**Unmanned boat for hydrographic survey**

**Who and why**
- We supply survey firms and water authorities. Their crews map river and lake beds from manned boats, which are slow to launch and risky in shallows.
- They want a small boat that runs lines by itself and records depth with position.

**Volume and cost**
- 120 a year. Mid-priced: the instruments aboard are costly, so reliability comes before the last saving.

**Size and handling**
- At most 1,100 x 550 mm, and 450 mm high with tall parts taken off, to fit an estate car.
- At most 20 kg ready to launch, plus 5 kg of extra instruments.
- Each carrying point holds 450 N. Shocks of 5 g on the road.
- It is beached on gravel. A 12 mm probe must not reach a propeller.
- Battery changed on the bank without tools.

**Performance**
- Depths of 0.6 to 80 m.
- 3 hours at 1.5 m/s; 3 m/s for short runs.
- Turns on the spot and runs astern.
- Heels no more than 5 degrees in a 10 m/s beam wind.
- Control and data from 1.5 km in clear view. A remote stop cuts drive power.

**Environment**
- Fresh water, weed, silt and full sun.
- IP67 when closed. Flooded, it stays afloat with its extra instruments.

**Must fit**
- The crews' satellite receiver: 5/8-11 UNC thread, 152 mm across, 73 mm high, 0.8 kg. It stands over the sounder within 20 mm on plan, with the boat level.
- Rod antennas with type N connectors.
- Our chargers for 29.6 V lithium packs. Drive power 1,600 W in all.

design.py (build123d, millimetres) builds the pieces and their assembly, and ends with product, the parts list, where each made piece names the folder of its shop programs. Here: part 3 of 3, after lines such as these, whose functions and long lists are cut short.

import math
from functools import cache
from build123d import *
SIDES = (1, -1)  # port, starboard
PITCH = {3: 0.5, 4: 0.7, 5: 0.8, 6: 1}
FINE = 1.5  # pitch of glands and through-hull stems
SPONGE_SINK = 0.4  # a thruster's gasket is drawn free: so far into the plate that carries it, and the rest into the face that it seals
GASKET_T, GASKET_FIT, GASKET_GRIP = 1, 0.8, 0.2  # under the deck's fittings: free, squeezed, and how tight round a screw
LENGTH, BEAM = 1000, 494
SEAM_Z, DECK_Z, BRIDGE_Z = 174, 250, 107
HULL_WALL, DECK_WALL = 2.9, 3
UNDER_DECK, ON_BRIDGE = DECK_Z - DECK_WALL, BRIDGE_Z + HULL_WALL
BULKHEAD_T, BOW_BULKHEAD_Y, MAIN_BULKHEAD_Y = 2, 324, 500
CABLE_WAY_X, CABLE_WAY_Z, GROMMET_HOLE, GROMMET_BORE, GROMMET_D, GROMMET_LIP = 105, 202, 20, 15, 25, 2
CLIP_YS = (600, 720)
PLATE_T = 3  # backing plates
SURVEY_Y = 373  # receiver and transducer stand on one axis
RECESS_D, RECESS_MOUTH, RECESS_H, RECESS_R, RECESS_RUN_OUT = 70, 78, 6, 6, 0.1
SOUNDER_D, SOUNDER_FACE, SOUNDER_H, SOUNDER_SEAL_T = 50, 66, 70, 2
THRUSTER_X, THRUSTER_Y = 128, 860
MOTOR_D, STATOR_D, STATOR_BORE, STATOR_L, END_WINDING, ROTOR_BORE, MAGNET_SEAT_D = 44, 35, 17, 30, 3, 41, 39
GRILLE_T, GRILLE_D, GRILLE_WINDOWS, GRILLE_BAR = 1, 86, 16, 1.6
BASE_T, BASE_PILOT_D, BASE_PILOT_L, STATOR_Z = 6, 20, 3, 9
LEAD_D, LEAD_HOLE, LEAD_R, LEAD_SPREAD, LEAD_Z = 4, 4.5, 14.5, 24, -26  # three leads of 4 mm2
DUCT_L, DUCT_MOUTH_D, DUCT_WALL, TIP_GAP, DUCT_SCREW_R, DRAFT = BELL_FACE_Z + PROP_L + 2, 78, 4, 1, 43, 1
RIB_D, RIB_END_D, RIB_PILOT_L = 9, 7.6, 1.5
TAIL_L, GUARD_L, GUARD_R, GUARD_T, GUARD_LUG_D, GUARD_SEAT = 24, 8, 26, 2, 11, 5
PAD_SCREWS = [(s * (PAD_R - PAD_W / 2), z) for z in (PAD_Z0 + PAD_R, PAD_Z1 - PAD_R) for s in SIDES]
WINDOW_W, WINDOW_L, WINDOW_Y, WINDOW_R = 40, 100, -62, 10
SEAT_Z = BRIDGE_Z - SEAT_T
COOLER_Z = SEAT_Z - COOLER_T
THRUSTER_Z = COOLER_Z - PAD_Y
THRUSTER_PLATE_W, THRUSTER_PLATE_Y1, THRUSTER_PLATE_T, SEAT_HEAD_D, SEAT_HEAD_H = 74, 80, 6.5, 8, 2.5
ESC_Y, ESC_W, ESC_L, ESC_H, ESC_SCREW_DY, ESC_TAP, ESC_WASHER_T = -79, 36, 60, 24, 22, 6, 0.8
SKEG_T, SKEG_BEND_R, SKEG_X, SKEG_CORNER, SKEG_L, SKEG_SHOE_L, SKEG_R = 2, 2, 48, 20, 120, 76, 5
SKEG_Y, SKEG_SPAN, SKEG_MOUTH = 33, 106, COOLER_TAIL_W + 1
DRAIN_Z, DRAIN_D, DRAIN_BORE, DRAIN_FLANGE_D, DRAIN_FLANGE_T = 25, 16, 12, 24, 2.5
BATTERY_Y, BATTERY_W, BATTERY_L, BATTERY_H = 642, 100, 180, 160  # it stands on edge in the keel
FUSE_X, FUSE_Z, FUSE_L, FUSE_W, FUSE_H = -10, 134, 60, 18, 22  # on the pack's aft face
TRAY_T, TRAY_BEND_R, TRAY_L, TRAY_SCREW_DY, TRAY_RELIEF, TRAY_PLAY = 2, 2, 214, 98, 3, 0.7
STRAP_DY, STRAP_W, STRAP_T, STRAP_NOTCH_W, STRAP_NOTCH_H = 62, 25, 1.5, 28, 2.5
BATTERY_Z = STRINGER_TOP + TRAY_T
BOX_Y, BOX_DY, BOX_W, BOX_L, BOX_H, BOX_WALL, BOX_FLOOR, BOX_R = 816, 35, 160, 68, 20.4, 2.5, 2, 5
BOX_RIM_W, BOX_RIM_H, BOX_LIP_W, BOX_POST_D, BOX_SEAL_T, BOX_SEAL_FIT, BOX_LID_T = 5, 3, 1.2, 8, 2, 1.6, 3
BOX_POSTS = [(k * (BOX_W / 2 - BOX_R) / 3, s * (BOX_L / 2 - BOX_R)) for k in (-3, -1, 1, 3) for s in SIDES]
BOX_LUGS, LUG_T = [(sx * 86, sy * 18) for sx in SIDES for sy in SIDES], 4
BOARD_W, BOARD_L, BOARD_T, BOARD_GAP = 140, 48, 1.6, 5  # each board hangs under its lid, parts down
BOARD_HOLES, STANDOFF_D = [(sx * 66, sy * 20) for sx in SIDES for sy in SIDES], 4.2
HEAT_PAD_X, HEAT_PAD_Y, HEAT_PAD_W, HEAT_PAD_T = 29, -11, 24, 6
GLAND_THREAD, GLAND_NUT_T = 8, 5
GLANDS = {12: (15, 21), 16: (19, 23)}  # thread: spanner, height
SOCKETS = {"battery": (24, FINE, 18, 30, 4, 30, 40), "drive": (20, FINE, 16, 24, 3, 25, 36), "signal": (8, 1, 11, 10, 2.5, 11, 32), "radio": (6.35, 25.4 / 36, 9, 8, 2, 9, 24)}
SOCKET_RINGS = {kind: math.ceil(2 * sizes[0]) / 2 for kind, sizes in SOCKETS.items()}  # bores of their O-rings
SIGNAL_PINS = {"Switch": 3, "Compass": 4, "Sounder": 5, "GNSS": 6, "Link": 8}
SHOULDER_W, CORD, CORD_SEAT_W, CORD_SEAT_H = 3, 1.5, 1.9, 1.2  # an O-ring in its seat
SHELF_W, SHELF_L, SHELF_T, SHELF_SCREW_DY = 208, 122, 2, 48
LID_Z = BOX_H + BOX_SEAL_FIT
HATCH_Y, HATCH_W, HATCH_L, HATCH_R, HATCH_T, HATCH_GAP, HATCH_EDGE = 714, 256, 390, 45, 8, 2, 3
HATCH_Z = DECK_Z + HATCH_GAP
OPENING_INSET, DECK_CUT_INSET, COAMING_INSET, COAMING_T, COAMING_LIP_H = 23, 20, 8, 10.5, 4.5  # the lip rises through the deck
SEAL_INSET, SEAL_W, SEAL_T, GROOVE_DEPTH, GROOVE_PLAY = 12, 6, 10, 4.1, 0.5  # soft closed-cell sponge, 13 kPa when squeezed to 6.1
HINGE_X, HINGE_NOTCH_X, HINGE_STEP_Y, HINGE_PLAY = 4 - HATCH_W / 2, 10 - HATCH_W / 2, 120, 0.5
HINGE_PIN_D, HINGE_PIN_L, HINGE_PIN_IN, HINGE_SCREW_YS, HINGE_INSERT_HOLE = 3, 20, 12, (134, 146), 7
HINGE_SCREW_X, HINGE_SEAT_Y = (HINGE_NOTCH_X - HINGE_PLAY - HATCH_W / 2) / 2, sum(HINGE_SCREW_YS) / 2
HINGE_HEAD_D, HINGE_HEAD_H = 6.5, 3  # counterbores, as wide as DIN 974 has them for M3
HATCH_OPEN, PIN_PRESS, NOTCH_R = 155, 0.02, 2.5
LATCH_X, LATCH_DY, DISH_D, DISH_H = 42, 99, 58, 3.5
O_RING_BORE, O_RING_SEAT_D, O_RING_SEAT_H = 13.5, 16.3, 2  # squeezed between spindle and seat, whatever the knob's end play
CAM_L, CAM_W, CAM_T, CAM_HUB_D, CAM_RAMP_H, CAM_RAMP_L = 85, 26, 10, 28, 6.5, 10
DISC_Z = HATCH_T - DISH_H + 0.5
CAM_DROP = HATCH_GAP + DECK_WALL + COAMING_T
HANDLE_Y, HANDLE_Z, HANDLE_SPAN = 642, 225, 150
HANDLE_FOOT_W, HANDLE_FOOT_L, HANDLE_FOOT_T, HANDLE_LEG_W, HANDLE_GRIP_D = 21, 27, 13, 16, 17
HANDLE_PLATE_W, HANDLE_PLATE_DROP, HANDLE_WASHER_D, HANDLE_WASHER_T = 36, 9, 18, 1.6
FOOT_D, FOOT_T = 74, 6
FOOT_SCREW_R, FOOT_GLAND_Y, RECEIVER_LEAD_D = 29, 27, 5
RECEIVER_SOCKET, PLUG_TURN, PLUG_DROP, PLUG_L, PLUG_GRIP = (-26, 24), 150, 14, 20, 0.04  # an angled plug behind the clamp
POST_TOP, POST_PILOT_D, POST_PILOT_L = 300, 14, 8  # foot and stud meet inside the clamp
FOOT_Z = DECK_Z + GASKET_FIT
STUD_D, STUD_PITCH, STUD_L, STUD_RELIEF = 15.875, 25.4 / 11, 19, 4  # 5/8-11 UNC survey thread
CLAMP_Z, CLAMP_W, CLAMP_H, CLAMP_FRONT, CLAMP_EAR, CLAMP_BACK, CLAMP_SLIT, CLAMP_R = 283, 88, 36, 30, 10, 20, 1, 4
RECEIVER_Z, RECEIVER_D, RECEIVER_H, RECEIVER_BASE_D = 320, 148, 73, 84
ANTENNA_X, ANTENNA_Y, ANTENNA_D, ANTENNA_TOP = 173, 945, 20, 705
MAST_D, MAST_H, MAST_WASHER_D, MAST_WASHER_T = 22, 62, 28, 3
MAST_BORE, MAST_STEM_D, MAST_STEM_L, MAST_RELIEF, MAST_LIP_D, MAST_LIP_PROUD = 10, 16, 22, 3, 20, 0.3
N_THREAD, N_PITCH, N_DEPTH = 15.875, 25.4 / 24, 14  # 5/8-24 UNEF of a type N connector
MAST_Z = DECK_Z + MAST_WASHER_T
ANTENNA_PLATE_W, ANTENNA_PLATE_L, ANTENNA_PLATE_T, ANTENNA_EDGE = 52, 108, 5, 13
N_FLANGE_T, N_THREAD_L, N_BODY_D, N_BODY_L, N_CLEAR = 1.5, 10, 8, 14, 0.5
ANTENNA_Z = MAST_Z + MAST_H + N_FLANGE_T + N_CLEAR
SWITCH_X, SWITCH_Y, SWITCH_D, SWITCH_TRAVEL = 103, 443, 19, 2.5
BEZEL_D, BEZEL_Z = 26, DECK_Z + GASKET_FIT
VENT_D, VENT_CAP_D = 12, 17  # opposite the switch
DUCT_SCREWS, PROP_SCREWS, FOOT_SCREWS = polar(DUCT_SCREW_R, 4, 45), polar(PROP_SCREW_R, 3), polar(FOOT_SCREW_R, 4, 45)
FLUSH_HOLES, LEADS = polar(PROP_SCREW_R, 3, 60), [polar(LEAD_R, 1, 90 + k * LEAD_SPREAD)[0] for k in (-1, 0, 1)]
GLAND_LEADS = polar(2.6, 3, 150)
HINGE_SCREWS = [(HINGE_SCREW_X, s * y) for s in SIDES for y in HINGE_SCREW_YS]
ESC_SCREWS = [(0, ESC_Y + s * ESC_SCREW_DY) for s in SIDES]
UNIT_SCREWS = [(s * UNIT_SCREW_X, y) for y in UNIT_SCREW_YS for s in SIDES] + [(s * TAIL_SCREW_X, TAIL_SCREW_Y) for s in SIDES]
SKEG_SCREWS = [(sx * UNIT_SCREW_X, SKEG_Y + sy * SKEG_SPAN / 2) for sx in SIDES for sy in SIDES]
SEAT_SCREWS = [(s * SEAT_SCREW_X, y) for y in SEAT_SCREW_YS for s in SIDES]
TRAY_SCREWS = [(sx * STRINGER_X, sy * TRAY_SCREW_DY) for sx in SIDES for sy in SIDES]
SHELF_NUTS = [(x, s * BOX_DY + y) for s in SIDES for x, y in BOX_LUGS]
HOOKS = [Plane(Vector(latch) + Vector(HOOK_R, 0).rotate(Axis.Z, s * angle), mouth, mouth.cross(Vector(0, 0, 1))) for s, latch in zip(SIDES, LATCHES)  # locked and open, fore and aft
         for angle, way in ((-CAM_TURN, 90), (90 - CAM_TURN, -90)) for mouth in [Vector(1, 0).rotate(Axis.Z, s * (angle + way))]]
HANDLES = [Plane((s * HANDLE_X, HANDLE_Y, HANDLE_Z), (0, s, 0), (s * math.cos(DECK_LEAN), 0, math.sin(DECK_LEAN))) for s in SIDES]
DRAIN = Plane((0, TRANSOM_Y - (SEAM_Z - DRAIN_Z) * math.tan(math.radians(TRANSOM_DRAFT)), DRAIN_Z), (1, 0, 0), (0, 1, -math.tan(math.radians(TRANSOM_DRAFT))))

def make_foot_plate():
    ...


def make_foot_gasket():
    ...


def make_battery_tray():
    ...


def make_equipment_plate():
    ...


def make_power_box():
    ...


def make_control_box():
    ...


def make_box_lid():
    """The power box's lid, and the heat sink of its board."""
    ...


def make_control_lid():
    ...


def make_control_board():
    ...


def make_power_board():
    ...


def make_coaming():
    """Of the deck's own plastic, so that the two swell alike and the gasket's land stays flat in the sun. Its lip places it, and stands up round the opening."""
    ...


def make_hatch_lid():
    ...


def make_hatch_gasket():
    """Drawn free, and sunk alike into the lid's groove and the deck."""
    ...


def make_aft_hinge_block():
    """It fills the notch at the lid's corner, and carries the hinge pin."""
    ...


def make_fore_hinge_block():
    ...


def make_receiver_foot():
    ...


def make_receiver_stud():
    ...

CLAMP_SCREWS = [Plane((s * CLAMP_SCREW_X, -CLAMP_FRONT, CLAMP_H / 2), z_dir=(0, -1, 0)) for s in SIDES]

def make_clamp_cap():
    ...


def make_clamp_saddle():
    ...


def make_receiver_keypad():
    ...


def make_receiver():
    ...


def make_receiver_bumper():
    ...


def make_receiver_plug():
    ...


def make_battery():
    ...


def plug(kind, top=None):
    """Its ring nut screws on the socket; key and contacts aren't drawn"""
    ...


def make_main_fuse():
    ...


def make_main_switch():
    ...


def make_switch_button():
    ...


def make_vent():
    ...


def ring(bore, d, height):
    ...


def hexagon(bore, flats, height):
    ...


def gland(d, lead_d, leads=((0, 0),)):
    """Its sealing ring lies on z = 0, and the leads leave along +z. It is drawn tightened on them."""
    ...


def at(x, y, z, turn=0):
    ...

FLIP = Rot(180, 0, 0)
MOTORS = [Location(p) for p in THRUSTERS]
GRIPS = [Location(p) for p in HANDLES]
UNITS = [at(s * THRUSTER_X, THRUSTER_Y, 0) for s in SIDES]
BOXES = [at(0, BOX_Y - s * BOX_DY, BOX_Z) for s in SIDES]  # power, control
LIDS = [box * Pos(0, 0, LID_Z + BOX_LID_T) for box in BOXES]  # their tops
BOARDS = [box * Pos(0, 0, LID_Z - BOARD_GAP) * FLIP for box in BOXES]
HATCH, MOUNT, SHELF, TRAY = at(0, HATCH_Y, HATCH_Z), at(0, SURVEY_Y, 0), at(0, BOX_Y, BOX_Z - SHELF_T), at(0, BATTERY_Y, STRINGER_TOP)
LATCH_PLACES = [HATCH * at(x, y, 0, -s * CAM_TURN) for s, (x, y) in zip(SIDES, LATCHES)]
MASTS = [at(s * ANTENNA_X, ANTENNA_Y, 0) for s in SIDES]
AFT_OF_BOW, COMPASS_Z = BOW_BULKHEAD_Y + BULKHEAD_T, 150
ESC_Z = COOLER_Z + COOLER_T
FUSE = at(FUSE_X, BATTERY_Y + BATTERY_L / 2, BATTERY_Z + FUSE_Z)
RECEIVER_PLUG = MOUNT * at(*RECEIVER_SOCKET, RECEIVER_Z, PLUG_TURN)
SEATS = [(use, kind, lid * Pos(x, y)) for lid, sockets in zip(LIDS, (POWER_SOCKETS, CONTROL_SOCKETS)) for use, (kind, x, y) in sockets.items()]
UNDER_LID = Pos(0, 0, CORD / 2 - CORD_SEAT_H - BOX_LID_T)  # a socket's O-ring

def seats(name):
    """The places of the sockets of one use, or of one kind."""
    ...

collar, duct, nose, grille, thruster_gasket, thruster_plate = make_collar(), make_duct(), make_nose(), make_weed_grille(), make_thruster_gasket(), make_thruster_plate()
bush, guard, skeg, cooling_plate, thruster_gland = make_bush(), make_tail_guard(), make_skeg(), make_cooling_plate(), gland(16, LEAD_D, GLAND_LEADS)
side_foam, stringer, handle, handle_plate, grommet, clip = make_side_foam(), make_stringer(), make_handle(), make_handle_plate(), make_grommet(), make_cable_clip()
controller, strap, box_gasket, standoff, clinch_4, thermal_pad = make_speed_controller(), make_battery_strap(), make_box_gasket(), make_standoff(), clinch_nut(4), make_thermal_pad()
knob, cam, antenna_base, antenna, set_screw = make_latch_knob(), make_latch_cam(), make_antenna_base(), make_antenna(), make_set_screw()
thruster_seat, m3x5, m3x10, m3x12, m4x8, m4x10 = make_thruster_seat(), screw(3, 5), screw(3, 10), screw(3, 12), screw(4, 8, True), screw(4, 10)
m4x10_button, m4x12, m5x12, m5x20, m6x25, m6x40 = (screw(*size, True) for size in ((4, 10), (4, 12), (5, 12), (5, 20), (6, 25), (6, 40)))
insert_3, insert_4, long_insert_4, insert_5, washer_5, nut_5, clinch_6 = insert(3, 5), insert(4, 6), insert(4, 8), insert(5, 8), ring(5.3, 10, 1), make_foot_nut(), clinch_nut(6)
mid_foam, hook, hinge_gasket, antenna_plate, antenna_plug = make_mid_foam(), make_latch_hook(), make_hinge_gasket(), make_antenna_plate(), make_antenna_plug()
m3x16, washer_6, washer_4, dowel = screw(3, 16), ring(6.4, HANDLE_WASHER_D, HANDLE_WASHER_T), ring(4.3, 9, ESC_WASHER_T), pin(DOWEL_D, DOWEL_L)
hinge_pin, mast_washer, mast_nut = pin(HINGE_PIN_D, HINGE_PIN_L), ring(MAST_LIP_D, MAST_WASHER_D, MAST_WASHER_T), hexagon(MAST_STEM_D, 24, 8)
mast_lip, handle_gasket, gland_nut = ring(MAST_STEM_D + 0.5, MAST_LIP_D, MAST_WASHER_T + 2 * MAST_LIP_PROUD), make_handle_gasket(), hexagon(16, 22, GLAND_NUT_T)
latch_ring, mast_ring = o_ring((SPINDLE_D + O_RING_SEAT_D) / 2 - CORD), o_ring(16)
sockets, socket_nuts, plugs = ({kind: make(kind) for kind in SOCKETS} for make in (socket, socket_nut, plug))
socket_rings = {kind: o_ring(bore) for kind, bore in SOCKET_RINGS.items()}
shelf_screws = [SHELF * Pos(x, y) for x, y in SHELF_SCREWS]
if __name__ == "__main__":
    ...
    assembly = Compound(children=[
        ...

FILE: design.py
        *[m * Pos(x, y, DUCT_L + RIB_PILOT_L + GUARD_SEAT) * m3x10 for m in MOTORS for x, y in DUCT_SCREWS],  # Guard screw
        *[u * Pos(x, y, COOLER_Z) * insert_4 for u in UNITS for x, y in PAD_SCREWS],  # Pad insert
        *[u * Pos(0, 0, COOLER_Z) * cooling_plate for u in UNITS],  # Cooling plate
        *[u * Pos(x, y, ESC_Z) * m4x8 for u in UNITS for x, y in PAD_SCREWS],  # Thruster screw
        *[u * Pos(0, LEAD_Z, ESC_Z) * thruster_gland for u in UNITS],  # Thruster gland
        *[u * Pos(0, LEAD_Z, COOLER_Z - GLAND_NUT_T) * gland_nut for u in UNITS],  # Thruster gland nut
        *[u * Pos(0, ESC_Y, ESC_Z) * controller for u in UNITS],  # Speed controller
        *[u * Pos(x, y, COOLER_Z) * FLIP * washer_4 for u in UNITS for x, y in ESC_SCREWS],  # Controller washer
        *[u * Pos(x, y, COOLER_Z - ESC_WASHER_T) * FLIP * m4x8 for u in UNITS for x, y in ESC_SCREWS],  # Controller screw
        *[u * Pos(0, WINDOW_Y, ESC_Z - SPONGE_SINK) * thruster_gasket for u in UNITS],  # Thruster gasket
        *[u * Pos(0, 0, ON_BRIDGE) * thruster_plate for u in UNITS],  # Thruster plate
        *[u * Pos(0, 0, SEAT_Z) * thruster_seat for u in UNITS],  # Thruster seat
        *[u * Pos(x, y, BRIDGE_Z) * insert_4 for u in UNITS for x, y in SEAT_SCREWS],  # Seat insert
        *[u * Pos(x, y, ON_BRIDGE + THRUSTER_PLATE_T - SEAT_HEAD_H) * m4x12 for u in UNITS for x, y in SEAT_SCREWS],  # Seat screw
        *[u * Pos(x, y, SEAT_Z) * FLIP * long_insert_4 for u in UNITS for x, y in UNIT_SCREWS],  # Unit insert
        *[u * Pos(x, y, COOLER_Z) * FLIP * m4x10_button for u in UNITS for x, y in UNIT_SCREWS],  # Unit screw
        *[u * Pos(0, SKEG_Y) * skeg for u in UNITS],  # Skeg
        *[u * Pos(x, y, SEAT_Z) * FLIP * long_insert_4 for u in UNITS for x, y in SKEG_SCREWS],  # Skeg insert
        *[u * Pos(x, y, SEAT_Z - SKEG_T) * FLIP * m4x10_button for u in UNITS for x, y in SKEG_SCREWS],  # Skeg screw
        TRAY * make_battery_tray(),  # Battery tray-1
        *[TRAY * Pos(x, y, TRAY_T) * washer_5 for x, y in TRAY_SCREWS],  # Tray washer
        *[TRAY * Pos(x, y, TRAY_T + 1) * m5x12 for x, y in TRAY_SCREWS],  # Tray screw
        at(0, BATTERY_Y, BATTERY_Z) * make_battery(),  # Battery-1
        FUSE * make_main_fuse(),  # Main fuse-1
        *[at(0, BATTERY_Y + s * STRAP_DY, BATTERY_Z) * strap for s in SIDES],  # Battery strap
        *[place * insert_4 for place in shelf_screws],  # Plate insert
        SHELF * make_equipment_plate(),  # Equipment plate-1
        *[SHELF * Pos(x, y) * FLIP * clinch_4 for x, y in SHELF_NUTS],  # Clinch nut
        *[place * Pos(0, 0, SHELF_T) * m4x8 for place in shelf_screws],  # Plate screw
        BOXES[0] * make_power_box(),  # Power box-1
        BOXES[1] * make_control_box(),  # Control box-1
        *[b * Pos(x, y, BOX_H) * insert_3 for b in BOXES for x, y in BOX_POSTS],  # Lid insert
        *[b * Pos(0, 0, BOX_H) * box_gasket for b in BOXES],  # Box gasket
        BOXES[0] * Pos(0, 0, LID_Z) * make_box_lid(),  # Box lid-1
        BOXES[1] * Pos(0, 0, LID_Z) * make_control_lid(),  # Control lid-1
        *[lid * Pos(x, y) * m3x10 for lid in LIDS for x, y in BOX_POSTS],  # Lid screw
        *[b * Pos(x, y, LUG_T) * m4x10 for b in BOXES for x, y in BOX_LUGS],  # Box screw
        *[lid * Pos(x, y) * FLIP * standoff for lid in LIDS for x, y in BOARD_HOLES],  # Standoff
        *[BOXES[0] * Pos(s * HEAT_PAD_X, HEAT_PAD_Y, LID_Z - BOARD_GAP) * thermal_pad for s in SIDES],  # Thermal pad
        BOARDS[0] * make_power_board(),  # Power board-1
        BOARDS[1] * make_control_board(),  # Control board-1
        *[board * Pos(x, y, BOARD_T) * m3x5 for board in BOARDS for x, y in BOARD_HOLES],  # Board screw
        *[place * sockets["battery"] for place in seats("battery")],  # Battery socket
        *[place * sockets["drive"] for place in seats("drive")],  # Drive socket
        *[place * sockets["signal"] for place in seats("link")],  # Link socket
        *[place * sockets["signal"] for place in seats("switch")],  # Switch socket
        *[place * sockets["signal"] for place in seats("compass")],  # Compass socket
        *[place * sockets["signal"] for place in seats("sounder")],  # Sounder socket
        *[place * sockets["signal"] for place in seats("receiver")],  # GNSS socket
        *[place * sockets["signal"] for place in seats("usb")],  # USB socket
        *[place * sockets["radio"] for place in seats("radio")],  # Radio socket
        *[place * UNDER_LID * socket_rings["battery"] for place in seats("battery")],  # Battery O-ring
        *[place * UNDER_LID * socket_rings["drive"] for place in seats("drive")],  # Drive O-ring
        *[place * UNDER_LID * socket_rings["signal"] for place in seats("signal")],  # Signal O-ring
        *[place * UNDER_LID * socket_rings["radio"] for place in seats("radio")],  # Radio O-ring
        *[place * socket_nuts["battery"] for place in seats("battery")],  # Battery nut
        *[place * socket_nuts["drive"] for place in seats("drive")],  # Drive nut
        *[place * socket_nuts["signal"] for place in seats("signal")],  # Signal nut
        *[place * socket_nuts["radio"] for place in seats("radio")],  # Radio nut
        *[place * plugs["battery"] for place in seats("battery")],  # Battery plug
        *[place * plugs["drive"] for place in seats("drive")],  # Drive plug
        *[place * plugs["signal"] for place in seats("link")],  # Link plug
        *[place * plugs["signal"] for place in seats("switch")],  # Switch plug
        *[place * plugs["signal"] for place in seats("compass")],  # Compass plug
        *[place * plugs["signal"] for place in seats("sounder")],  # Sounder plug
        *[place * plugs["signal"] for place in seats("receiver")],  # GNSS plug
        *[place * plug("signal", 16) for place in seats("usb")],  # USB cap
        *[place * plugs["radio"] for place in seats("radio")],  # Radio plug
        at(0, HATCH_Y, UNDER_DECK - COAMING_T) * make_coaming(),  # Coaming-1
        *[at(x, HATCH_Y + y, UNDER_DECK) * insert_3 for x, y in HINGE_SCREWS],  # Hinge insert
        HATCH * make_hatch_lid(),  # Hatch lid-1
        HATCH * Pos(0, 0, (GROOVE_DEPTH - HATCH_GAP - SEAL_T) / 2) * make_hatch_gasket(),  # Hatch gasket-1
        *[HATCH * Pos(HINGE_SCREW_X, s * HINGE_SEAT_Y, -HATCH_GAP) * hinge_gasket for s in SIDES],  # Hinge gasket
        HATCH * make_aft_hinge_block(),  # Aft hinge block-1
        HATCH * make_fore_hinge_block(),  # Fore hinge block-1
        *[HATCH * Location((HINGE_X, s * (HINGE_STEP_Y - HINGE_PIN_IN), HATCH_T / 2), (-90 * s, 0, 0)) * hinge_pin for s in SIDES],  # Hinge pin
        *[HATCH * Pos(x, y, HATCH_T - HINGE_HEAD_H) * m3x16 for x, y in HINGE_SCREWS],  # Hinge screw
        *[place * Pos(0, 0, DISC_Z) * knob for place in LATCH_PLACES],  # Latch knob
        *[place * Pos(0, 0, HATCH_T - DISH_H - O_RING_SEAT_H / 2) * latch_ring for place in LATCH_PLACES],  # Latch O-ring
        *[place * cam for place in LATCH_PLACES],  # Latch cam
        *[place * Pos(0, 0, -CAM_DROP - CAM_T) * FLIP * m5x20 for place in LATCH_PLACES],  # Latch screw
        *[HATCH * Location(p) * hook for p in HOOKS],  # Latch hook
        *[g * Pos(s * HANDLE_SPAN / 2, 0) * handle_gasket for g in GRIPS for s in SIDES],  # Handle gasket
        *[g * Pos(0, 0, GASKET_FIT) * handle for g in GRIPS],  # Handle
        *[g * Pos(0, 0, -DECK_WALL - PLATE_T) * handle_plate for g in GRIPS],  # Handle plate
        *[g * Pos(s * HANDLE_SPAN / 2, 0, GASKET_FIT + HANDLE_FOOT_T) * washer_6 for g in GRIPS for s in SIDES],  # Handle washer
        *[g * Pos(s * HANDLE_SPAN / 2, 0, GASKET_FIT + HANDLE_FOOT_T + HANDLE_WASHER_T) * m6x25 for g in GRIPS for s in SIDES],  # Handle screw
        *[g * Pos(s * HANDLE_SPAN / 2, 0, -DECK_WALL - PLATE_T) * FLIP * clinch_6 for g in GRIPS for s in SIDES],  # Handle nut
        MOUNT * Pos(0, 0, UNDER_DECK - PLATE_T) * make_foot_plate(),  # Foot plate-1
        MOUNT * Pos(0, 0, DECK_Z) * make_foot_gasket(),  # Foot gasket-1
        MOUNT * Pos(0, 0, FOOT_Z) * make_receiver_foot(),  # Receiver foot-1

        *[MOUNT * Pos(x, y, FOOT_Z + FOOT_T) * m5x20 for x, y in FOOT_SCREWS],  # Foot screw
        *[MOUNT * Pos(x, y, UNDER_DECK - PLATE_T) * FLIP * nut_5 for x, y in FOOT_SCREWS],  # Foot nut
        MOUNT * Pos(0, FOOT_GLAND_Y, FOOT_Z + FOOT_T) * gland(12, RECEIVER_LEAD_D),  # Receiver gland-1
        MOUNT * Pos(0, 0, POST_TOP) * make_receiver_stud(),  # Receiver stud-1
        MOUNT * Pos(0, 0, CLAMP_Z) * make_clamp_cap(),  # Clamp cap-1
        MOUNT * Pos(0, 0, CLAMP_Z) * make_clamp_saddle(),  # Clamp saddle-1
        *[MOUNT * Pos(0, 0, CLAMP_Z) * Location(p) * m6x40 for p in CLAMP_SCREWS],  # Clamp screw
        MOUNT * Pos(0, 0, RECEIVER_Z) * make_receiver(),  # Receiver-1
        MOUNT * Pos(0, 0, RECEIVER_Z) * make_receiver_bumper(),  # Receiver bumper-1
        MOUNT * Pos(0, 0, RECEIVER_Z) * make_receiver_keypad(),  # Receiver keypad-1
        RECEIVER_PLUG * make_receiver_plug(),  # Receiver plug-1
        *[m * Pos(0, 0, UNDER_DECK - ANTENNA_PLATE_T * (s > 0)) * Rot(0, 90 - 90 * s, 0) * antenna_plate for m, s in zip(MASTS, SIDES)],  # Antenna plate
        *[m * Pos(0, 0, DECK_Z) * mast_washer for m in MASTS],  # Antenna washer
        *[m * Pos(0, 0, DECK_Z - MAST_LIP_PROUD) * mast_lip for m in MASTS],  # Antenna seal
        *[m * Pos(0, 0, MAST_Z) * antenna_base for m in MASTS],  # Antenna base
        *[m * Pos(0, 0, UNDER_DECK - ANTENNA_PLATE_T) * FLIP * mast_nut for m in MASTS],  # Antenna nut
        *[m * Pos(0, 0, MAST_Z + MAST_H - CORD_SEAT_H + CORD / 2) * mast_ring for m in MASTS],  # Antenna O-ring
        *[m * Pos(0, 0, MAST_Z + MAST_H) * antenna_plug for m in MASTS],  # Antenna plug
        MASTS[0] * Pos(0, 0, ANTENNA_Z) * antenna,  # Data antenna-1
        MASTS[1] * Pos(0, 0, ANTENNA_Z) * antenna,  # Antenna-1
        at(SWITCH_X, SWITCH_Y, DECK_Z) * ring(SWITCH_D, BEZEL_D, GASKET_T),  # Switch seal-1
        at(SWITCH_X, SWITCH_Y, BEZEL_Z) * make_main_switch(),  # Main switch-1
        at(SWITCH_X, SWITCH_Y, BEZEL_Z) * make_switch_button(),  # Switch button-1
        at(SWITCH_X, SWITCH_Y, UNDER_DECK) * FLIP * hexagon(SWITCH_D, 22, 3),  # Switch nut-1
        at(-SWITCH_X, SWITCH_Y, DECK_Z) * ring(VENT_D, VENT_CAP_D, GASKET_T),  # Vent seal-1
        at(-SWITCH_X, SWITCH_Y, BEZEL_Z) * make_vent(),  # Vent-1
        at(-SWITCH_X, SWITCH_Y, UNDER_DECK) * FLIP * hexagon(VENT_D, 18, 5),  # Vent nut-1
    ])

    def copies(name, count, first=1):
        return [f"{name}-{k}" for k in range(first, first + count)]

    def made(name, material, finish, **more):
        return {name: {"folder": name.lower().replace(" ", "_"), "material": material, "finish": finish, **more}}

    def bought(name, unit, material, finish, grams=None, *threads, **more):
        return {name: {"bought": unit, "material": material, "finish": finish, **({"grams": grams} if grams else {}), **({"threads": list(threads)} if threads else {}), **more}}

    def stainless(**sizes):
        return {name.replace("_", " "): {"bought": size, "material": "stainless steel 316", "finish": "stainless steel"} for name, size in sizes.items()}

    def thread(male, d, pitch, z0, z1):
        return {"male": male, "d": d, "pitch": pitch, "from": [0, 0, z0], "to": [0, 0, z1]}

    def glands(name, d, leads):
        return bought(name, f"IP68 nylon gland, M{d} x 1.5, with sealing ring, for {leads}", "PA6", "black plastic", round(d * d / 36), thread(True, d, FINE, 0, -GLAND_THREAD))

    def connector(name, kind, unit, material, finish, socket_grams, plug_grams, end="plug"):
        d, pitch, length, _, nut_h = SOCKETS[kind][:5]
        return {**bought(f"{name} socket", f"{unit}: IP68 panel socket with board pins, keyed", material, finish, socket_grams, thread(True, d, pitch, -BOX_LID_T, length)),
                **bought(f"{name} {end}", f"{unit}: IP68 screw-on {end}", material, finish, plug_grams, thread(False, d, pitch, nut_h + 1.5, length))}

    def socket_fittings(kind, material, finish):
        d, pitch, _, _, nut_h = SOCKETS[kind][:5]
        return {**bought(f"{kind.title()} nut", f"panel nut {d} x {pitch:.2g}", material, finish, None, thread(False, d, pitch, 0, nut_h)),
                **bought(f"{kind.title()} O-ring", f"ORING {SOCKET_RINGS[kind]:g}x{CORD}", "rubber EPDM", "black rubber")}

    def joined(kind, others, piece):
        return [[other, piece, kind] for other in others]

    def put(names, way=(0, 0, 1), travel=None):
        names = [names] if isinstance(names, str) else names
        return {"put": names, "from": list(way), "travel": travel or 60}

    def cable(d, finish, *points):
        return {"d": d, "finish": finish, "through": [["hull", list(p[:3]), list(p[3])] for p in points]}

    PORT, STARBOARD, AFT, FORE, HIGH, LOW = (1, 0, 0), (-1, 0, 0), (0, 1, 0), (0, -1, 0), (0, 0, 1), (0, 0, -1)
    ORANGE, WHITE, BLACK, GREY, ANODISED = "#fa6e1e plastic", "#f1f0f4 plastic", "#1c1c1e plastic", "light grey plastic", "aluminium"
    RED_WIRE, BLACK_WIRE, GREY_WIRE = "red rubber", "black rubber", "grey rubber"
    ALLOY, SHEET_ALLOY, STEEL = "aluminium 6061-T6", "aluminium 5052-H32", "stainless steel 316"
    MOTOR = "frameless brushless outrunner motor kit 3530, 250 KV, 800 W, 30 V 27 A, potted for use under water"
    RECEIVER = "GNSS RTK receiver, 9 to 28 V 3 W, 5/8-11 socket, IP67"
    SOUNDER = "single-beam echo sounder 200 kHz, 9 deg, 0.4 to 100 m, 9 to 40 V 2 W, NMEA, through-hull M50"
    SWITCH = "sealed push button main switch 19 mm, latching, raised, 36 V 5 A, IP67"
    VENT, DRAIN_UNIT = "membrane pressure vent M12 x 1.5, IP68", "drain plug M12 with seal, in a through-hull socket M16 with gasket and back nut"
    BONDED_SEAL = "bonded sealing washer M16, stainless with an EPDM lip"
    PACK = "lithium-ion battery pack 8S, 29.6 V 20 Ah, 100 A, with BMS protection and thermistor, 100 A 58 V fuse under a cap, 10 mm2 leads, IP67 case"
    SOCKET_NAMES = [["Battery socket-1", *copies("Drive socket", 2), "Link socket-1", "Switch socket-1"],
                    ["Link socket-2", "Compass socket-1", "Sounder socket-1", "GNSS socket-1", "USB socket-1", *copies("Radio socket", 2)]]
    LID_NAMES, BOARD_NAMES = ("Box lid-1", "Control lid-1"), ("Power board-1", "Control board-1")

    def each(k, name, count):
        """The copies that belong to the k-th of two like assemblies."""
        return copies(name, count, count * (k - 1) + 1)

    def rotor_of(k):
        return [f"{name}-{k}" for name in ("Motor rotor", "Rotor bell", "Shaft", "Collar", "Set screw")] + [("Port propeller-1", "Starboard propeller-1")[k - 1]] + each(k, "Propeller screw", 3)

    def unit_joins(k):
        return [[f"Motor stator-{k}", f"Stator base-{k}", "glue"], [f"Motor rotor-{k}", f"Rotor bell-{k}", "glue"], [f"Shaft-{k}", f"Rotor bell-{k}", "press"],
                *joined("press", each(k, "Bush", 2), f"Stator base-{k}"), *joined("press", each(k, "Duct insert", 4) + each(k, "Guard insert", 4) + each(k, "Pad insert", 4), f"Duct-{k}"),
                *joined("press", each(k, "Unit insert", 8) + each(k, "Skeg insert", 4) + each(k, "Seat insert", 8), f"Thruster seat-{k}"),
                *joined("press", each(k, "Plate insert", 2), f"Thruster plate-{k}"), [f"Thruster gasket-{k}", f"Cooling plate-{k}", "glue"]]

    def seat_steps(k):
        return [
            {"group": f"thruster seat {k}", "steps": [
                {"put": [f"Thruster seat-{k}"]}, put(each(k, "Unit insert", 8) + each(k, "Skeg insert", 4), LOW, 15), put(each(k, "Seat insert", 8), HIGH, 15)]},
            {"group": f"thruster plate {k}", "steps": [{"put": [f"Thruster plate-{k}"]}, put(each(k, "Plate insert", 2), HIGH, 15)]},
            put(f"@thruster seat {k}", LOW, 120), put(f"@thruster plate {k}", HIGH, 100), put(each(k, "Seat screw", 8), HIGH, 100)]

    def unit_steps(k):
        return [
            {"group": f"rotor {k}", "steps": [{"put": [f"Rotor bell-{k}"]}, put(f"Shaft-{k}", FORE, 30), put(f"Motor rotor-{k}", FORE, 70)]},
            {"group": f"duct {k}", "steps": [{"put": [f"Duct-{k}"]}, put(each(k, "Duct insert", 4), FORE, 15), put(each(k, "Guard insert", 4), AFT, 15), put(each(k, "Pad insert", 4), HIGH, 15)]},
            {"group": f"drive unit {k}", "steps": [
                {"put": [f"Stator base-{k}"]}, put(f"Bush-{2 * k - 1}", FORE, 15), put(f"Bush-{2 * k}", AFT, 15), put([f"Motor stator-{k}", f"Motor windings-{k}"], AFT, 45),
                put(f"@rotor {k}", AFT, 70), put(f"Collar-{k}", FORE, 15), put(f"Set screw-{k}", STARBOARD, 25), put(f"Nose-{k}", FORE, 25),
                put(each(k, "Nose screw", 3), FORE, 35), put(f"Weed grille-{k}", AFT, 70), put(f"@duct {k}", AFT, 80), put(each(k, "Duct screw", 4), FORE, 40),
                put(f"Cooling plate-{k}", HIGH, 20), put(each(k, "Thruster screw", 4), HIGH, 20), put(f"Thruster gland-{k}", HIGH, 20), put(f"Thruster gland nut-{k}", LOW, 7),
                put(f"Speed controller-{k}", HIGH, 20), put(each(k, "Controller washer", 2), LOW, 15), put(each(k, "Controller screw", 2), LOW, 15), put(f"Thruster gasket-{k}", HIGH, 30)]},
            put(f"@drive unit {k}", LOW, 130), put(each(k, "Unit screw", 8), LOW, 20), put(f"Skeg-{k}", AFT, 160), put(each(k, "Skeg screw", 4), LOW, 20),
            put(rotor_of(k)[5], AFT, 40), put(each(k, "Propeller screw", 3), AFT, 40), put(f"Tail guard-{k}", AFT, 30), put(each(k, "Guard screw", 4), AFT, 30)]

    def box_steps(k, name, fittings, *pads):
        """The sockets are nutted into the lid before the board is soldered on them."""
        return [
            {"group": f"{name} lid", "steps": [
                {"put": [LID_NAMES[k - 1]]}, put(each(k, "Standoff", 4), HIGH, 15), put([n.replace("-", " O-ring-") for n in fittings], LOW, 10), put(SOCKET_NAMES[k - 1], LOW, 30),
                put([n.replace("-", " nut-") for n in fittings], HIGH, 25), *pads, put(BOARD_NAMES[k - 1], LOW, 20), put(each(k, "Board screw", 4), LOW, 20)]},
            {"group": f"{name} box", "steps": [
                {"put": [f"{name} box-1"]}, put(each(k, "Lid insert", 8)), put(f"Box gasket-{k}", HIGH, 10), put(f"@{name} lid", HIGH, 30), put(each(k, "Lid screw", 8), HIGH, 20)]},
            put(f"@{name} box", HIGH, 150), put(each(k, "Box screw", 4), HIGH, 150)]

    # Battery rail, 24 to 33.6 V, 81 A at the drives' peak: pack (BMS, 100 A) - 100 A main fuse - two 10 mm2 leads - battery plug - power board.
    # Drive rails, 27 A rated and 40 A peak each: 60 A fuse - electronic breaker (soft start, latches off at 52 A, reports its output) - drive plug -
    #   lead of 2 x 6 mm2 with two cores for the pulse - speed controller, which holds its motor to 40 A - three silicone leads of 4 mm2 - motor.
    #   The motors are sensorless and have no brakes.
    # Switched rail, 0.5 A: 3 A fuse - main switch, by its lead - the converter for 12 V 1 A on the power board.
    # 12 V, 0.7 A, through the link: the control board's converter; behind a filter the receiver (3 W; serial port and time pulse) and the sounder (2 W; serial port).
    # 3.3 V, 0.8 A: autopilot, 4 GB of memory, USB port, compass (I2C lead), 915 MHz radio for control and 2.4 GHz Wi-Fi for data (one coaxial lead to each antenna).
    # Stop: the breakers conduct only while the autopilot holds ARM high. The main switch takes its supply away; a remote stop, the watchdog or a pulled link lets it fall,
    #   and the pulses end too. Nothing bypasses a breaker.
    # Marks, not drawn: red to port and green to starboard, as sleeves on the drive and antenna leads at their plugs, dots at their sockets, and bands on the antennas and their bases.
    def into_plug(use, heading, r, k=0, dx=0):
        """A level lead turns down, by the radius r, into its plug."""
        kind, place = [(kind, place) for name, kind, place in SEATS if name == use][k]
        top = place.position + Vector(dx, 0, SOCKETS[kind][-1])
        return [(*(top + Vector(0, 0, r) - Vector(heading) * r), heading), (*top, LOW)]

    def along_side(side, dx=0, dz=0):
        """Through the grommet and the clips, and under the drive's lead."""
        x, z = side * CABLE_WAY_X + dx, CABLE_WAY_Z + dz
        return [(x, MAIN_BULKHEAD_Y - 8, z, AFT), (x, CLIP_YS[-1] + 10, z, AFT), (x + dx, BOX_Y - BOX_DY, z - 14, AFT)]

    def reverse(points):
        return [(*p[:3], tuple(-v for v in p[3])) for p in points[::-1]]

    def drive_leads(side, use):
        x, esc_y, esc_top, gland_y = side * THRUSTER_X, THRUSTER_Y + ESC_Y, ESC_Z + ESC_H, THRUSTER_Y + LEAD_Z
        arch = into_plug(use, (-side, 0, 0), 36)
        supply = cable(10, BLACK_WIRE, (x, esc_y, esc_top, HIGH), (x, esc_y, arch[1][2], HIGH), *arch)
        phases = []
        for (gx, gy), (bx, by), dx in zip(GLAND_LEADS, LEADS, (-6, 0, 6)):
            start_y, z = esc_y + ESC_L / 2 - 8, THRUSTER_Z + by
            span = (gland_y + gy - start_y) / 2
            phases.append(cable(LEAD_D, BLACK_WIRE, (x + dx, start_y, esc_top, HIGH), (x + (dx + gx) / 2, start_y + span, esc_top + 2 + span, AFT), (x + gx, gland_y + gy, esc_top + 2, LOW),
                                (x + gx, gland_y + gy, ESC_Z - GLAND_THREAD - 1, LOW), (x - bx, THRUSTER_Y - GRILLE_T - 2, z, AFT), (x - bx, THRUSTER_Y + STATOR_Z - END_WINDING, z, AFT)))
        return [supply, *phases]

    def battery_lead(finish, dx):
        """It rises from the fuse's cap and arches over, high enough for its plug to lift off."""
        start, end = FUSE.position + Vector(dx - FUSE_L / 3, FUSE_W / 2, FUSE_H), Vector(into_plug("battery", AFT, 0, dx=dx)[1][:3])
        run, spring = Vector(end.X - start.X, end.Y - start.Y), end.Z + 6
        crown = Vector(start.X, start.Y, spring + run.length / 2) + run / 2
        return cable(6.5, finish, (*start, HIGH), (start.X, start.Y, spring, HIGH), (*crown, tuple(run.normalized())), (end.X, end.Y, spring, LOW), (*end, LOW))

    def coaxial(side, use):
        end = into_plug(use, FORE, 28)
        return cable(5, BLACK_WIRE, (side * ANTENNA_X, ANTENNA_Y, MAST_Z + MAST_H - N_THREAD_L - N_BODY_L, LOW), (side * ANTENNA_X, ANTENNA_Y, MAST_Z - MAST_STEM_L - 3, LOW),
                     (side * (ANTENNA_X - 28), ANTENNA_Y, 197, (-side, 0, 0)), (end[0][0] + side * 35, ANTENNA_Y - 10, end[0][2], (-side, 0, 0)), *end)

    def round_to_plug(side, use, dx, dz):
        way, end = along_side(side, dx, dz), into_plug(use, (-side, 0, 0), 17)
        x, y, z, _ = end[0]
        return [*way, (way[-1][0], y - 20, z, AFT), (way[-1][0] - side * 20, y, z, (-side, 0, 0)), *end]

    def receiver_point(x, y, heading):
        place = RECEIVER_PLUG * Pos(x, y, -PLUG_DROP)
        return (*place.position, tuple(Vector(heading).rotate(Axis.Z, PLUG_TURN)))

    gland_y = SURVEY_Y + FOOT_GLAND_Y
    cables = [
        battery_lead(RED_WIRE, 4.5), battery_lead(BLACK_WIRE, -4.5),
        *drive_leads(1, "port"), *drive_leads(-1, "starboard"),
        cable(4, GREY_WIRE, (SWITCH_X, SWITCH_Y, BEZEL_Z - 35, LOW), (SWITCH_X, SWITCH_Y + 15, CABLE_WAY_Z - 2, AFT), *along_side(1)[:2],
              (CABLE_WAY_X, BOX_Y - BOX_DY, 188, AFT), (CABLE_WAY_X - 22, BOX_Y - BOX_DY + 22, 187, STARBOARD), *into_plug("switch", STARBOARD, 14)),
        cable(5, GREY_WIRE, *reverse(into_plug("link", FORE, 20)), *into_plug("link", AFT, 20, 1)),
        # a loop of slack lies behind the clamp, so that the receiver's plug comes out and lies aside
        cable(RECEIVER_LEAD_D, BLACK_WIRE, receiver_point(PLUG_L, 0, (1, 0, 0)), receiver_point(PLUG_L + 18, -18, (0, -1, 0)), receiver_point(PLUG_L, -36, (-1, 0, 0)),
              (0, gland_y, FOOT_Z + FOOT_T + GLANDS[12][1] + 2, LOW), (0, gland_y, 234, LOW), (-25, SURVEY_Y + 37, 208, (-0.9, 0.4, 0)), *round_to_plug(-1, "receiver", 0, 3.4)),
        cable(5, BLACK_WIRE, (0, SURVEY_Y, RECESS_H + SOUNDER_H + 12, HIGH), (0, SURVEY_Y, 160, HIGH), (-38, SURVEY_Y + 18, 200, (-0.85, 0.5, 0)), *round_to_plug(-1, "sounder", -3, -1.8)),
        cable(4, GREY_WIRE, (-12, AFT_OF_BOW + 11, COMPASS_Z + 19, HIGH), (-18, AFT_OF_BOW + 28, 184, AFT), (-24, SURVEY_Y + 27, 184, AFT), (-58, SURVEY_Y + 77, 201, (-0.9, 0.45, 0)),
              *round_to_plug(-1, "compass", 3, -1.8)),
        coaxial(-1, "control radio"), coaxial(1, "data radio"),
    ]

    product = {
        "name": "Hydrographic survey unmanned boat",
        "yearly": 120,
        "pieces": {
            **made("Hull", "ASA", ORANGE), **made("Deck", "ASA", ORANGE),
            **made("Bow bulkhead", "ABS", GREY), **made("Main bulkhead", "ABS", GREY),
            **{k: v for name in ("Bow", "Stem", "Mid", "Keel", "Stern", "Side") for k, v in made(f"{name} foam", "foam", "#e9e4cf plastic").items()},
            **made("Stringer", "ASA", WHITE), **made("Thruster plate", "ASA", WHITE), **made("Thruster seat", "ASA", ORANGE), **made("Coaming", "ASA", WHITE),
            **made("Cooling plate", SHEET_ALLOY, "dark grey anodised"), **made("Skeg", SHEET_ALLOY, "dark grey anodised"),
            **{k: v for name in ("Handle plate", "Foot plate", "Antenna plate", "Battery tray", "Equipment plate", "Box lid", "Control lid") for k, v in made(name, SHEET_ALLOY, ANODISED).items()},
            **made("Stator base", ALLOY, "dark grey anodised"), **made("Rotor bell", ALLOY, "dark grey anodised"),
            **made("Shaft", STEEL, "stainless steel"), **made("Collar", STEEL, "stainless steel"), **made("Weed grille", STEEL, "stainless steel"),
            **{k: v for name in ("Port propeller", "Starboard propeller", "Nose", "Tail guard", "Handle", "Latch cam") for k, v in made(name, "PA12", BLACK).items()},
            **made("Duct", "PC", BLACK),
            **made("Thruster gasket", "foam", "black rubber"), **made("Foot gasket", "rubber EPDM", "grey rubber"), **made("Box gasket", "silicone", "grey rubber"),
            **made("Handle gasket", "rubber EPDM", "black rubber"), **made("Hinge gasket", "rubber EPDM", "grey rubber"), **made("Latch hook", "ASA", WHITE),
            **made("Power box", "PA12", GREY), **made("Control box", "PA12", GREY),
            **made("Power board", "FR4", "green"), **made("Control board", "FR4", "green"),
            **made("Hatch lid", "ASA", WHITE), **made("Hatch gasket", "foam", "light grey rubber"),
            **made("Aft hinge block", "PA12", WHITE), **made("Fore hinge block", "PA12", WHITE), **made("Latch knob", "acetal (POM)", WHITE),
            **made("Receiver foot", ALLOY, ANODISED), **made("Receiver stud", ALLOY, ANODISED),
            **made("Clamp cap", ALLOY, "black anodised"), **made("Clamp saddle", ALLOY, "black anodised"), **made("Antenna base", ALLOY, "black anodised"),
            **bought("Rub rail", "EPDM U-channel edge trim 13 x 11, by the metre", "rubber EPDM", "#3a3436 rubber"),
            **bought("Grommet", "rubber grommet for a 20 mm hole, 20 x 15, 2 mm panel", "rubber", "black rubber", 1.99, flexible=True),
            **bought("Cable clip", "self-adhesive nylon cable clip 14 mm", "PA6", BLACK, 2),
            **bought("Speed controller", "brushless speed controller (ESC) 6 to 8S, 40 A with current limit, reversible, sensorless, potted with its leads in an aluminium case, IP68", "aluminium", "blue anodised", 115,
                     *[{**thread(False, 4, PITCH[4], 0, ESC_TAP), "from": [0, s * ESC_SCREW_DY, 0], "to": [0, s * ESC_SCREW_DY, ESC_TAP]} for s in SIDES]),
            **bought("Drain socket", DRAIN_UNIT, "PA6", BLACK, 3, thread(False, DRAIN_BORE, FINE, DRAIN_FLANGE_T, -12), thread(True, DRAIN_D, FINE, 0, -12)),
            **bought("Drain plug", DRAIN_UNIT, "PA6", BLACK, 3, thread(True, DRAIN_BORE, FINE, 0, -12)), **bought("Drain seal", DRAIN_UNIT, "rubber EPDM", "black rubber"),
            **bought("Drain nut", DRAIN_UNIT, "PA6", BLACK, 1.6, thread(False, DRAIN_D, FINE, 0, GLAND_NUT_T)),
            **bought("Transducer", SOUNDER, STEEL, "stainless steel", 480, thread(True, SOUNDER_D, FINE, 0, SOUNDER_H - 10)),
            **bought("Transducer gasket", SOUNDER, "rubber EPDM", "black rubber"), **bought("Transducer nut", SOUNDER, STEEL, "stainless steel", 90, thread(False, SOUNDER_D, FINE, 0, 10)),
            **bought("Compass", "compass and inertial sensor module, 9 axes, 3.3 V, I2C, potted", "ABS", BLACK, 35), **bought("Compass pad", "self-adhesive damping pad 46 x 38 x 3", "foam", "grey rubber"),
            **bought("Motor stator", MOTOR, "laminated silicon steel", "steel", 98), **bought("Motor windings", MOTOR, "copper, potted", "copper", 62),
            **bought("Motor rotor", MOTOR, "stainless ring with neodymium magnets", "nickel", 123),
            **bought("Bush", "flanged plain bush 6 x 8 x 10, flange 12, for running in water", "filled PEEK", "dark grey plastic", 0.41),
            **bought("Battery", PACK, "ABS", "#27456f plastic", 4000), **bought("Main fuse", PACK, "PA6", BLACK, 45),
            **bought("Battery strap", "webbing battery strap 25 mm with buckle", "fabric", "black fabric", 22),
            **bought("Standoff", "self-clinching standoff M3 x 8, blind, stainless", "stainless steel", "stainless steel", 0.72, thread(False, 3, PITCH[3], BOX_LID_T + BOARD_GAP, 4)),
            **bought("Thermal pad", "soft thermal pad 24 x 24 x 6, 5 W/mK, self-adhesive", "silicone", "grey rubber"),
            **glands("Thruster gland", 16, f"three leads of {LEAD_D} mm"), **glands("Receiver gland", 12, "a lead of 3.5 to 7 mm"),
            **bought("Thruster gland nut", "nylon locknut M16 x 1.5", "PA6", BLACK, 1.6, thread(False, 16, FINE, 0, GLAND_NUT_T)),
            **connector("Battery", "battery", "circular power connector M24, 2 poles, 100 A 60 V", "PA6", BLACK, 30, 40),
            **connector("Drive", "drive", "circular power connector M20, 2 poles of 50 A 60 V and 2 signal pins", "PA6", BLACK, 16, 22),
            **{k: v for name, pins in SIGNAL_PINS.items() for k, v in connector(name, "signal", f"circular connector M8, {pins} pins", "brass", "nickel", 5, 8).items()},
            **connector("USB", "signal", "circular connector M8 D, 4 pins", "brass", "nickel", 5, 3, "cap"), **connector("Radio", "radio", "SMA connector, 50 ohm", "brass", "brass", 4, 4),
            **socket_fittings("battery", "PA6", BLACK), **socket_fittings("drive", "PA6", BLACK), **socket_fittings("signal", "brass", "nickel"), **socket_fittings("radio", "brass", "brass"),
            **bought("Handle washer", "large washer 6.4 x 18 x 1.6 to ISO 7093, blackened", STEEL, "blackened steel"),
            **bought("Latch O-ring", f"ORING {O_RING_BORE}x{CORD}", "rubber EPDM", "black rubber"), **bought("Antenna O-ring", f"ORING 16x{CORD}", "rubber EPDM", "black rubber"),
            **bought("Receiver", RECEIVER, "PC", "#f3f1ec plastic", 780, thread(False, STUD_D, STUD_PITCH, 0, STUD_L + 3)),
            **bought("Receiver bumper", RECEIVER, "TPE", "#3f78cc plastic", 18), **bought("Receiver keypad", RECEIVER, "PC", "#4b4f55 plastic", 10),
            **bought("Receiver plug", "angled push-pull plug, 7 pins, keyed, IP68", "brass", "black plastic", 12),
            **{k: v for name, band in (("Antenna", "902 to 928 MHz"), ("Data antenna", "2.4 to 2.5 GHz")) for k, v in bought(
                name, f"rod antenna 20 x 390, {band}, 50 ohm, type N male with gasket", "glass fibre", "#f6f4ec plastic", 130, thread(False, N_THREAD, N_PITCH, 0, N_THREAD_L - N_CLEAR)).items()},
            **bought("Antenna plug", "sealed type N bulkhead jack, 50 ohm, crimped on 5 mm coaxial cable", "brass", "black chrome", 30,
                     thread(True, N_THREAD, N_PITCH, 0, -N_THREAD_L), thread(True, N_THREAD, N_PITCH, N_FLANGE_T, N_FLANGE_T + N_THREAD_L)),
            **bought("Antenna washer", BONDED_SEAL, STEEL, "stainless steel", 7), **bought("Antenna seal", BONDED_SEAL, "rubber EPDM", "black rubber"),
            **bought("Switch seal", SWITCH, "rubber EPDM", "grey rubber"), **bought("Vent seal", VENT, "rubber EPDM", "grey rubber"),
            **bought("Main switch", SWITCH, STEEL, "#e9e2d8 plastic", 26, thread(True, SWITCH_D, 1, 0, -16)), **bought("Switch button", SWITCH, STEEL, "#f4eee2 plastic", 5),
            **bought("Switch nut", SWITCH, "brass", "nickel", 4, thread(False, SWITCH_D, 1, 0, 3)),
            **bought("Vent", VENT, "PA6", GREY, 3, thread(True, VENT_D, FINE, 0, -10)), **bought("Vent nut", VENT, "PA6", GREY, 1, thread(False, VENT_D, FINE, 0, 5)),
            **{f"{name} insert": {"bought": f"INSERT {size}"} for name, size in (
                ("Duct", "M3x5"), ("Guard", "M3x5"), ("Lid", "M3x5"), ("Hinge", "M3x5"), ("Pad", "M4x6"), ("Plate", "M4x6"), ("Seat", "M4x6"),
                ("Unit", "M4x8"), ("Skeg", "M4x8"), ("Stringer", "M5x8"))},
            "Controller washer": {"bought": "NYLON M4"},
            # the screws of thrusters, latches and handles have a nylon locking patch. Those through the shells, and those that stand in water, go in with sealant,
            # which also keeps the water off the bare aluminium of their threads; each speed controller is bedded in heat-conducting sealant
            **stainless(Controller_screw="ISO7380 M4x8", Set_screw="ISO4026 M3x4", Propeller_screw="ISO4762 M3x12", Nose_screw="ISO4762 M3x12", Duct_screw="ISO4762 M3x16",
                        Guard_screw="ISO4762 M3x10", Thruster_screw="ISO7380 M4x8", Unit_screw="ISO7380 M4x10", Skeg_screw="ISO7380 M4x10", Seat_screw="ISO7380 M4x12", Seam_dowel="ISO2338 3x5",
                        Tray_washer="ISO7089 M5", Tray_screw="ISO7380 M5x12", Clinch_nut="CLINCH M4", Plate_screw="ISO7380 M4x8",
                        Board_screw="ISO4762 M3x5", Lid_screw="ISO4762 M3x10", Box_screw="ISO4762 M4x10", Hinge_pin="ISO2338 3x20", Hinge_screw="ISO4762 M3x16",
                        Latch_screw="ISO7380 M5x20", Handle_screw="ISO7380 M6x25", Handle_nut="CLINCH M6", Foot_screw="ISO7380 M5x20",
                        Foot_nut="ISO7040 M5", Clamp_screw="ISO7380 M6x40", Antenna_nut="ISO4035 M16x1.5"),
        },
        "bodies": {
            "hull": ["Hull-1"],
            "port rotor": rotor_of(1),
            "starboard rotor": rotor_of(2),
            "lid": ["Hatch lid-1", "Hatch gasket-1", *copies("Hinge pin", 2), *copies("Latch hook", 4), *copies("Latch O-ring", 2)],
            "fore latch": ["Latch knob-1", "Latch cam-1", "Latch screw-1"],
            "aft latch": ["Latch knob-2", "Latch cam-2", "Latch screw-2"],
            "button": ["Switch button-1"],
        },
        "joins": [
            *joined("glue", ["Deck-1", "Rub rail-1", "Bow bulkhead-1", "Main bulkhead-1", "Transducer-1", "Keel foam-1", *copies("Stringer", 2)], "Hull-1"),
            *joined("glue", copies("Thruster plate", 2), "Stern foam-1"),
            *joined("glue", copies("Thruster seat", 2) + copies("Thruster plate", 2), "Hull-1"), *joined("press", copies("Hinge insert", 4), "Coaming-1"),
            *joined("press", copies("Seam dowel", 2), "Hull-1"),
            *joined("glue", ["Rub rail-1", "Bow bulkhead-1", "Main bulkhead-1", "Coaming-1", "Foot plate-1", *copies("Antenna plate", 2), *copies("Handle plate", 2)], "Deck-1"),
            *joined("glue", ["Bow foam-1", "Stem foam-1", *copies("Mid foam", 2)], "Bow bulkhead-1"),
            *joined("glue", [*copies("Mid foam", 2), *copies("Side foam", 2), *copies("Stringer", 2)], "Main bulkhead-1"),
            *joined("snap", copies("Grommet", 2), "Main bulkhead-1"),
            *joined("glue", copies("Cable clip", 2), "Side foam-1"), *joined("glue", copies("Cable clip", 2, 3), "Side foam-2"),
            *joined("glue", ["Bow bulkhead-1", "Compass-1"], "Compass pad-1"),
            *unit_joins(1), *unit_joins(2),
            *joined("tie", copies("Battery strap", 2), "Battery-1"), ["Main fuse-1", "Battery-1", "glue"],  # the fuse's holder comes bonded on the pack
            ["Receiver plug-1", "Receiver-1", "press"], *[[f"Antenna plug-{k}", f"Antenna base-{k}", "glue"] for k in (1, 2)],  # the jacks go in with thread lock
            *[join for k in (1, 2) for join in joined("press", each(k, "Stringer insert", 2), f"Stringer-{k}")],
            *joined("press", copies("Clinch nut", 8), "Equipment plate-1"),
            *joined("press", copies("Handle nut", 2), "Handle plate-1"), *joined("press", copies("Handle nut", 2, 3), "Handle plate-2"),
            *[join for k, box in ((1, "Power box-1"), (2, "Control box-1")) for join in (
                *joined("press", each(k, "Lid insert", 8), box), *joined("press", each(k, "Standoff", 4), LID_NAMES[k - 1]), *joined("solder", SOCKET_NAMES[k - 1], BOARD_NAMES[k - 1]))],
            *joined("glue", copies("Thermal pad", 2), "Box lid-1"),
            *joined("glue", ["Hatch gasket-1", *copies("Latch hook", 4)], "Hatch lid-1"), *joined("press", copies("Hinge pin", 2), "Hatch lid-1"),
            *[join for half in ("Clamp cap-1", "Clamp saddle-1") for join in joined("clamp", ["Receiver foot-1", "Receiver stud-1"], half)],
        ],
        "joints": [
            *[{"name": f"{side} propeller", "type": "hinge", "on": "hull", "moves": f"{side} rotor", "at": [s * THRUSTER_X, THRUSTER_Y, THRUSTER_Z], "axis": [0, -s, 0]}
              for side, s in zip(("port", "starboard"), SIDES)],
            {"name": "hatch", "type": "hinge", "on": "hull", "moves": "lid", "at": [HINGE_X, HATCH_Y, HATCH_Z + HATCH_T / 2], "axis": [0, -1, 0], "range": [0, HATCH_OPEN],
             "after": {"fore latch": 90, "aft latch": 90}, "holds_by": "hand"},
            *[{"name": f"{end} latch", "type": "hinge", "on": "lid", "moves": f"{end} latch", "at": [LATCH_X, HATCH_Y - s * LATCH_DY, HATCH_Z], "axis": [0, 0, s], "range": [0, 90],
               "holds_by": [f"Latch O-ring-{k}", f"Latch knob-{k}"]} for k, end, s in zip((1, 2), ("fore", "aft"), SIDES)],
            {"name": "main switch", "type": "slide", "on": "hull", "moves": "button", "at": [SWITCH_X, SWITCH_Y, DECK_Z], "axis": [0, 0, -1], "range": [0, SWITCH_TRAVEL],
             "holds_by": ["Switch button-1", "Main switch-1"]},
        ],
        "stops": [
            {"joint": "hatch", "at": HATCH_OPEN, "between": ["Hatch lid-1", "Handle-2"]},
            *[{"joint": f"{end} latch", "at": angle, "between": [f"Latch cam-{k}", f"Latch hook-{2 * k - 1 + angle // 90}"]} for k, end in ((1, "fore"), (2, "aft")) for angle in (0, 90)],
        ],
        # direct drive, 0.038 N m an ampere: rated at 27 A, peak at the 40 A of the speed controller; 7,200 rpm on a full pack
        "drives": [{"joint": f"{side} propeller", "by": [f"Motor stator-{k}", f"Motor rotor-{k}"], "rated": 1.03, "peak": 1.5, "speed": 43200, "brake": False} for k, side in ((1, "port"), (2, "starboard"))],
        "tools": [{"on": "Transducer-1", "at": [0, SURVEY_Y, 0.5], "payload_kg": 5}],
        "cables": cables,
        "order": [
            {"put": ["Hull-1"]},
            *seat_steps(1), *seat_steps(2),
            put("Transducer-1", LOW, 100), put("Transducer gasket-1", HIGH, 180), put("Transducer nut-1", HIGH, 180),
            put("Drain seal-1", DRAIN.z_dir, 30), put("Drain socket-1", DRAIN.z_dir, 30), put("Drain nut-1", -DRAIN.z_dir, 30), put("Drain plug-1", DRAIN.z_dir, 30),
            # the frame is built on the bench: the tray spaces the stringers, their slots place the main bulkhead, and the mid foam the bow bulkhead
            *[{"group": f"stringer {k}", "steps": [{"put": [f"Stringer-{k}"]}, put(each(k, "Stringer insert", 2), HIGH, 15)]} for k in (1, 2)],
            {"group": "frame", "steps": [
                {"put": ["Battery tray-1"]}, put("@stringer 1", LOW, 20), put("@stringer 2", LOW, 20), put(copies("Tray washer", 4), HIGH, 20), put(copies("Tray screw", 4), HIGH, 20),
                put("Main bulkhead-1", HIGH, 130), put(copies("Grommet", 2), HIGH, 65), put(copies("Side foam", 2), HIGH, 130), put(copies("Cable clip", 4), HIGH, 60),
                put(copies("Mid foam", 2), FORE, 30), put("Bow bulkhead-1", FORE, 30), put(["Stem foam-1", "Bow foam-1"], FORE, 30), put("Compass pad-1", AFT, 20), put("Compass-1", AFT, 20)]},
            put("@frame", HIGH, 260), put("Keel foam-1", HIGH, 180), put("Stern foam-1", HIGH, 180),
            {"group": "shelf", "steps": [{"put": ["Equipment plate-1"]}, put(copies("Clinch nut", 8), LOW, 10)]},
            put("@shelf", HIGH, 150), put(copies("Plate screw", 4), HIGH, 150), put(copies("Seam dowel", 2), HIGH, 20),
            *[{"group": f"handle plate {k}", "steps": [{"put": [f"Handle plate-{k}"]}, put(copies("Handle nut", 2, 2 * k - 1), -side.z_dir, 10)]} for k, side in zip((1, 2), HANDLES)],
            {"group": "coaming", "steps": [{"put": ["Coaming-1"]}, put(copies("Hinge insert", 4), HIGH, 15)]},
            {"group": "deck", "steps": [
                {"put": ["Deck-1"]}, put("@coaming", LOW, 90), put(["Foot plate-1", *copies("Antenna plate", 2)], LOW, 90),
                *[step for k, side in zip((1, 2), HANDLES) for step in (
                    put(f"@handle plate {k}", -side.z_dir, 30), put(copies("Handle gasket", 2, 2 * k - 1), side.z_dir, 30), put(f"Handle-{k}", side.z_dir, 30),
                    put(copies("Handle washer", 2, 2 * k - 1), side.z_dir, 30), put(copies("Handle screw", 2, 2 * k - 1), side.z_dir, 40))],
                put("Foot gasket-1"), put("Receiver foot-1"), put(copies("Foot screw", 4)), put(copies("Foot nut", 4), LOW, 90), put("Receiver gland-1"),
                put(copies("Antenna washer", 2) + copies("Antenna seal", 2)), put(copies("Antenna base", 2)), put(copies("Antenna nut", 2), LOW, 90),
                put(copies("Antenna O-ring", 2)), put(copies("Antenna plug", 2)),
                put(["Switch seal-1", "Vent seal-1"]), put(["Main switch-1", "Switch button-1"]), put("Vent-1"), put(["Switch nut-1", "Vent nut-1"], LOW, 90)]},
            put("@deck", HIGH, 120), {"put": ["Rub rail-1"], "in_place": "wound"},  # a length of trim is pushed on all round and its ends are bonded; drawn as a ring
            *unit_steps(1), *unit_steps(2),
            *box_steps(1, "Power", ["Battery-1", *copies("Drive", 2), *copies("Signal", 2)], put(copies("Thermal pad", 2), LOW, 15)),
            *box_steps(2, "Control", copies("Signal", 5, 3) + copies("Radio", 2)),
            put([*copies("Drive plug", 2), *copies("Link plug", 2), "Switch plug-1", "Compass plug-1", "Sounder plug-1", "GNSS plug-1", "USB cap-1", *copies("Radio plug", 2)], HIGH, 110),
            put(["Battery-1", "Main fuse-1"], HIGH, 250), {"put": copies("Battery strap", 2), "in_place": "threaded"}, put("Battery plug-1", HIGH, 110),
            {"group": "hatch", "steps": [
                {"put": ["Hatch lid-1"]}, put("Hatch gasket-1", LOW, 25), put(copies("Latch O-ring", 2), HIGH, 15), put(copies("Latch knob", 2), HIGH, 30),
                put(copies("Latch cam", 2), LOW, 30), put(copies("Latch screw", 2), LOW, 30),
                *[{"put": [f"Latch hook-{k}"], "path": [[0, 0, -2], list(-(CAM_W + 4) * p.x_dir), [0, 0, -30]]} for k, p in enumerate(HOOKS, 1)],
                put("Hinge pin-1", AFT, 20), put("Hinge pin-2", FORE, 20), put("Aft hinge block-1", AFT, 20), put("Fore hinge block-1", FORE, 20), put(copies("Hinge gasket", 2), LOW, 10)]},
            {"put": ["@hatch"], "path": [[-20, 0, 0], [0, 0, 60]]},
            put(copies("Hinge screw", 4), HIGH, 30),
            put("Receiver stud-1", HIGH, 30), put("Clamp saddle-1", AFT, 30), put("Clamp cap-1", FORE, 30), put(copies("Clamp screw", 2), FORE, 50),
            put(["Receiver-1", "Receiver bumper-1", "Receiver keypad-1"], HIGH, 30), put("Receiver plug-1", LOW, 10), put(["Antenna-1", "Data antenna-1"], HIGH, 30),
        ],
        "show": [
            {"move": {"fore latch": 90, "aft latch": 90}, "seconds": 0.4},
            {"move": {"hatch": 110}, "seconds": 0.9},
            {"move": {"hatch": 0}, "seconds": 0.8},
            {"move": {"fore latch": 0, "aft latch": 0}, "seconds": 0.4},
            {"move": {"main switch": SWITCH_TRAVEL}, "seconds": 0.3},
            {"move": {"port propeller": 1800, "starboard propeller": 1800}, "seconds": 1.8, "steady": True},
            {"move": {"port propeller": 2520, "starboard propeller": 1080}, "seconds": 0.9, "steady": True},
            {"move": {"port propeller": 1800, "starboard propeller": 360}, "seconds": 0.7, "steady": True},
        ],
        "spec": {
            "size": [BEAM, LENGTH, ANTENNA_TOP],
            "grams": 17700,
            "volts": 29.6, "watts": 1600, "ip": 67,
            "loads": [{"on": f"Handle-{k}", "newtons": 450, "way": way} for k, way in ((1, [0, 0, 1]), (2, [-0.83, 0, 0.56]))],  # carried level, and by one handle
        },
    }
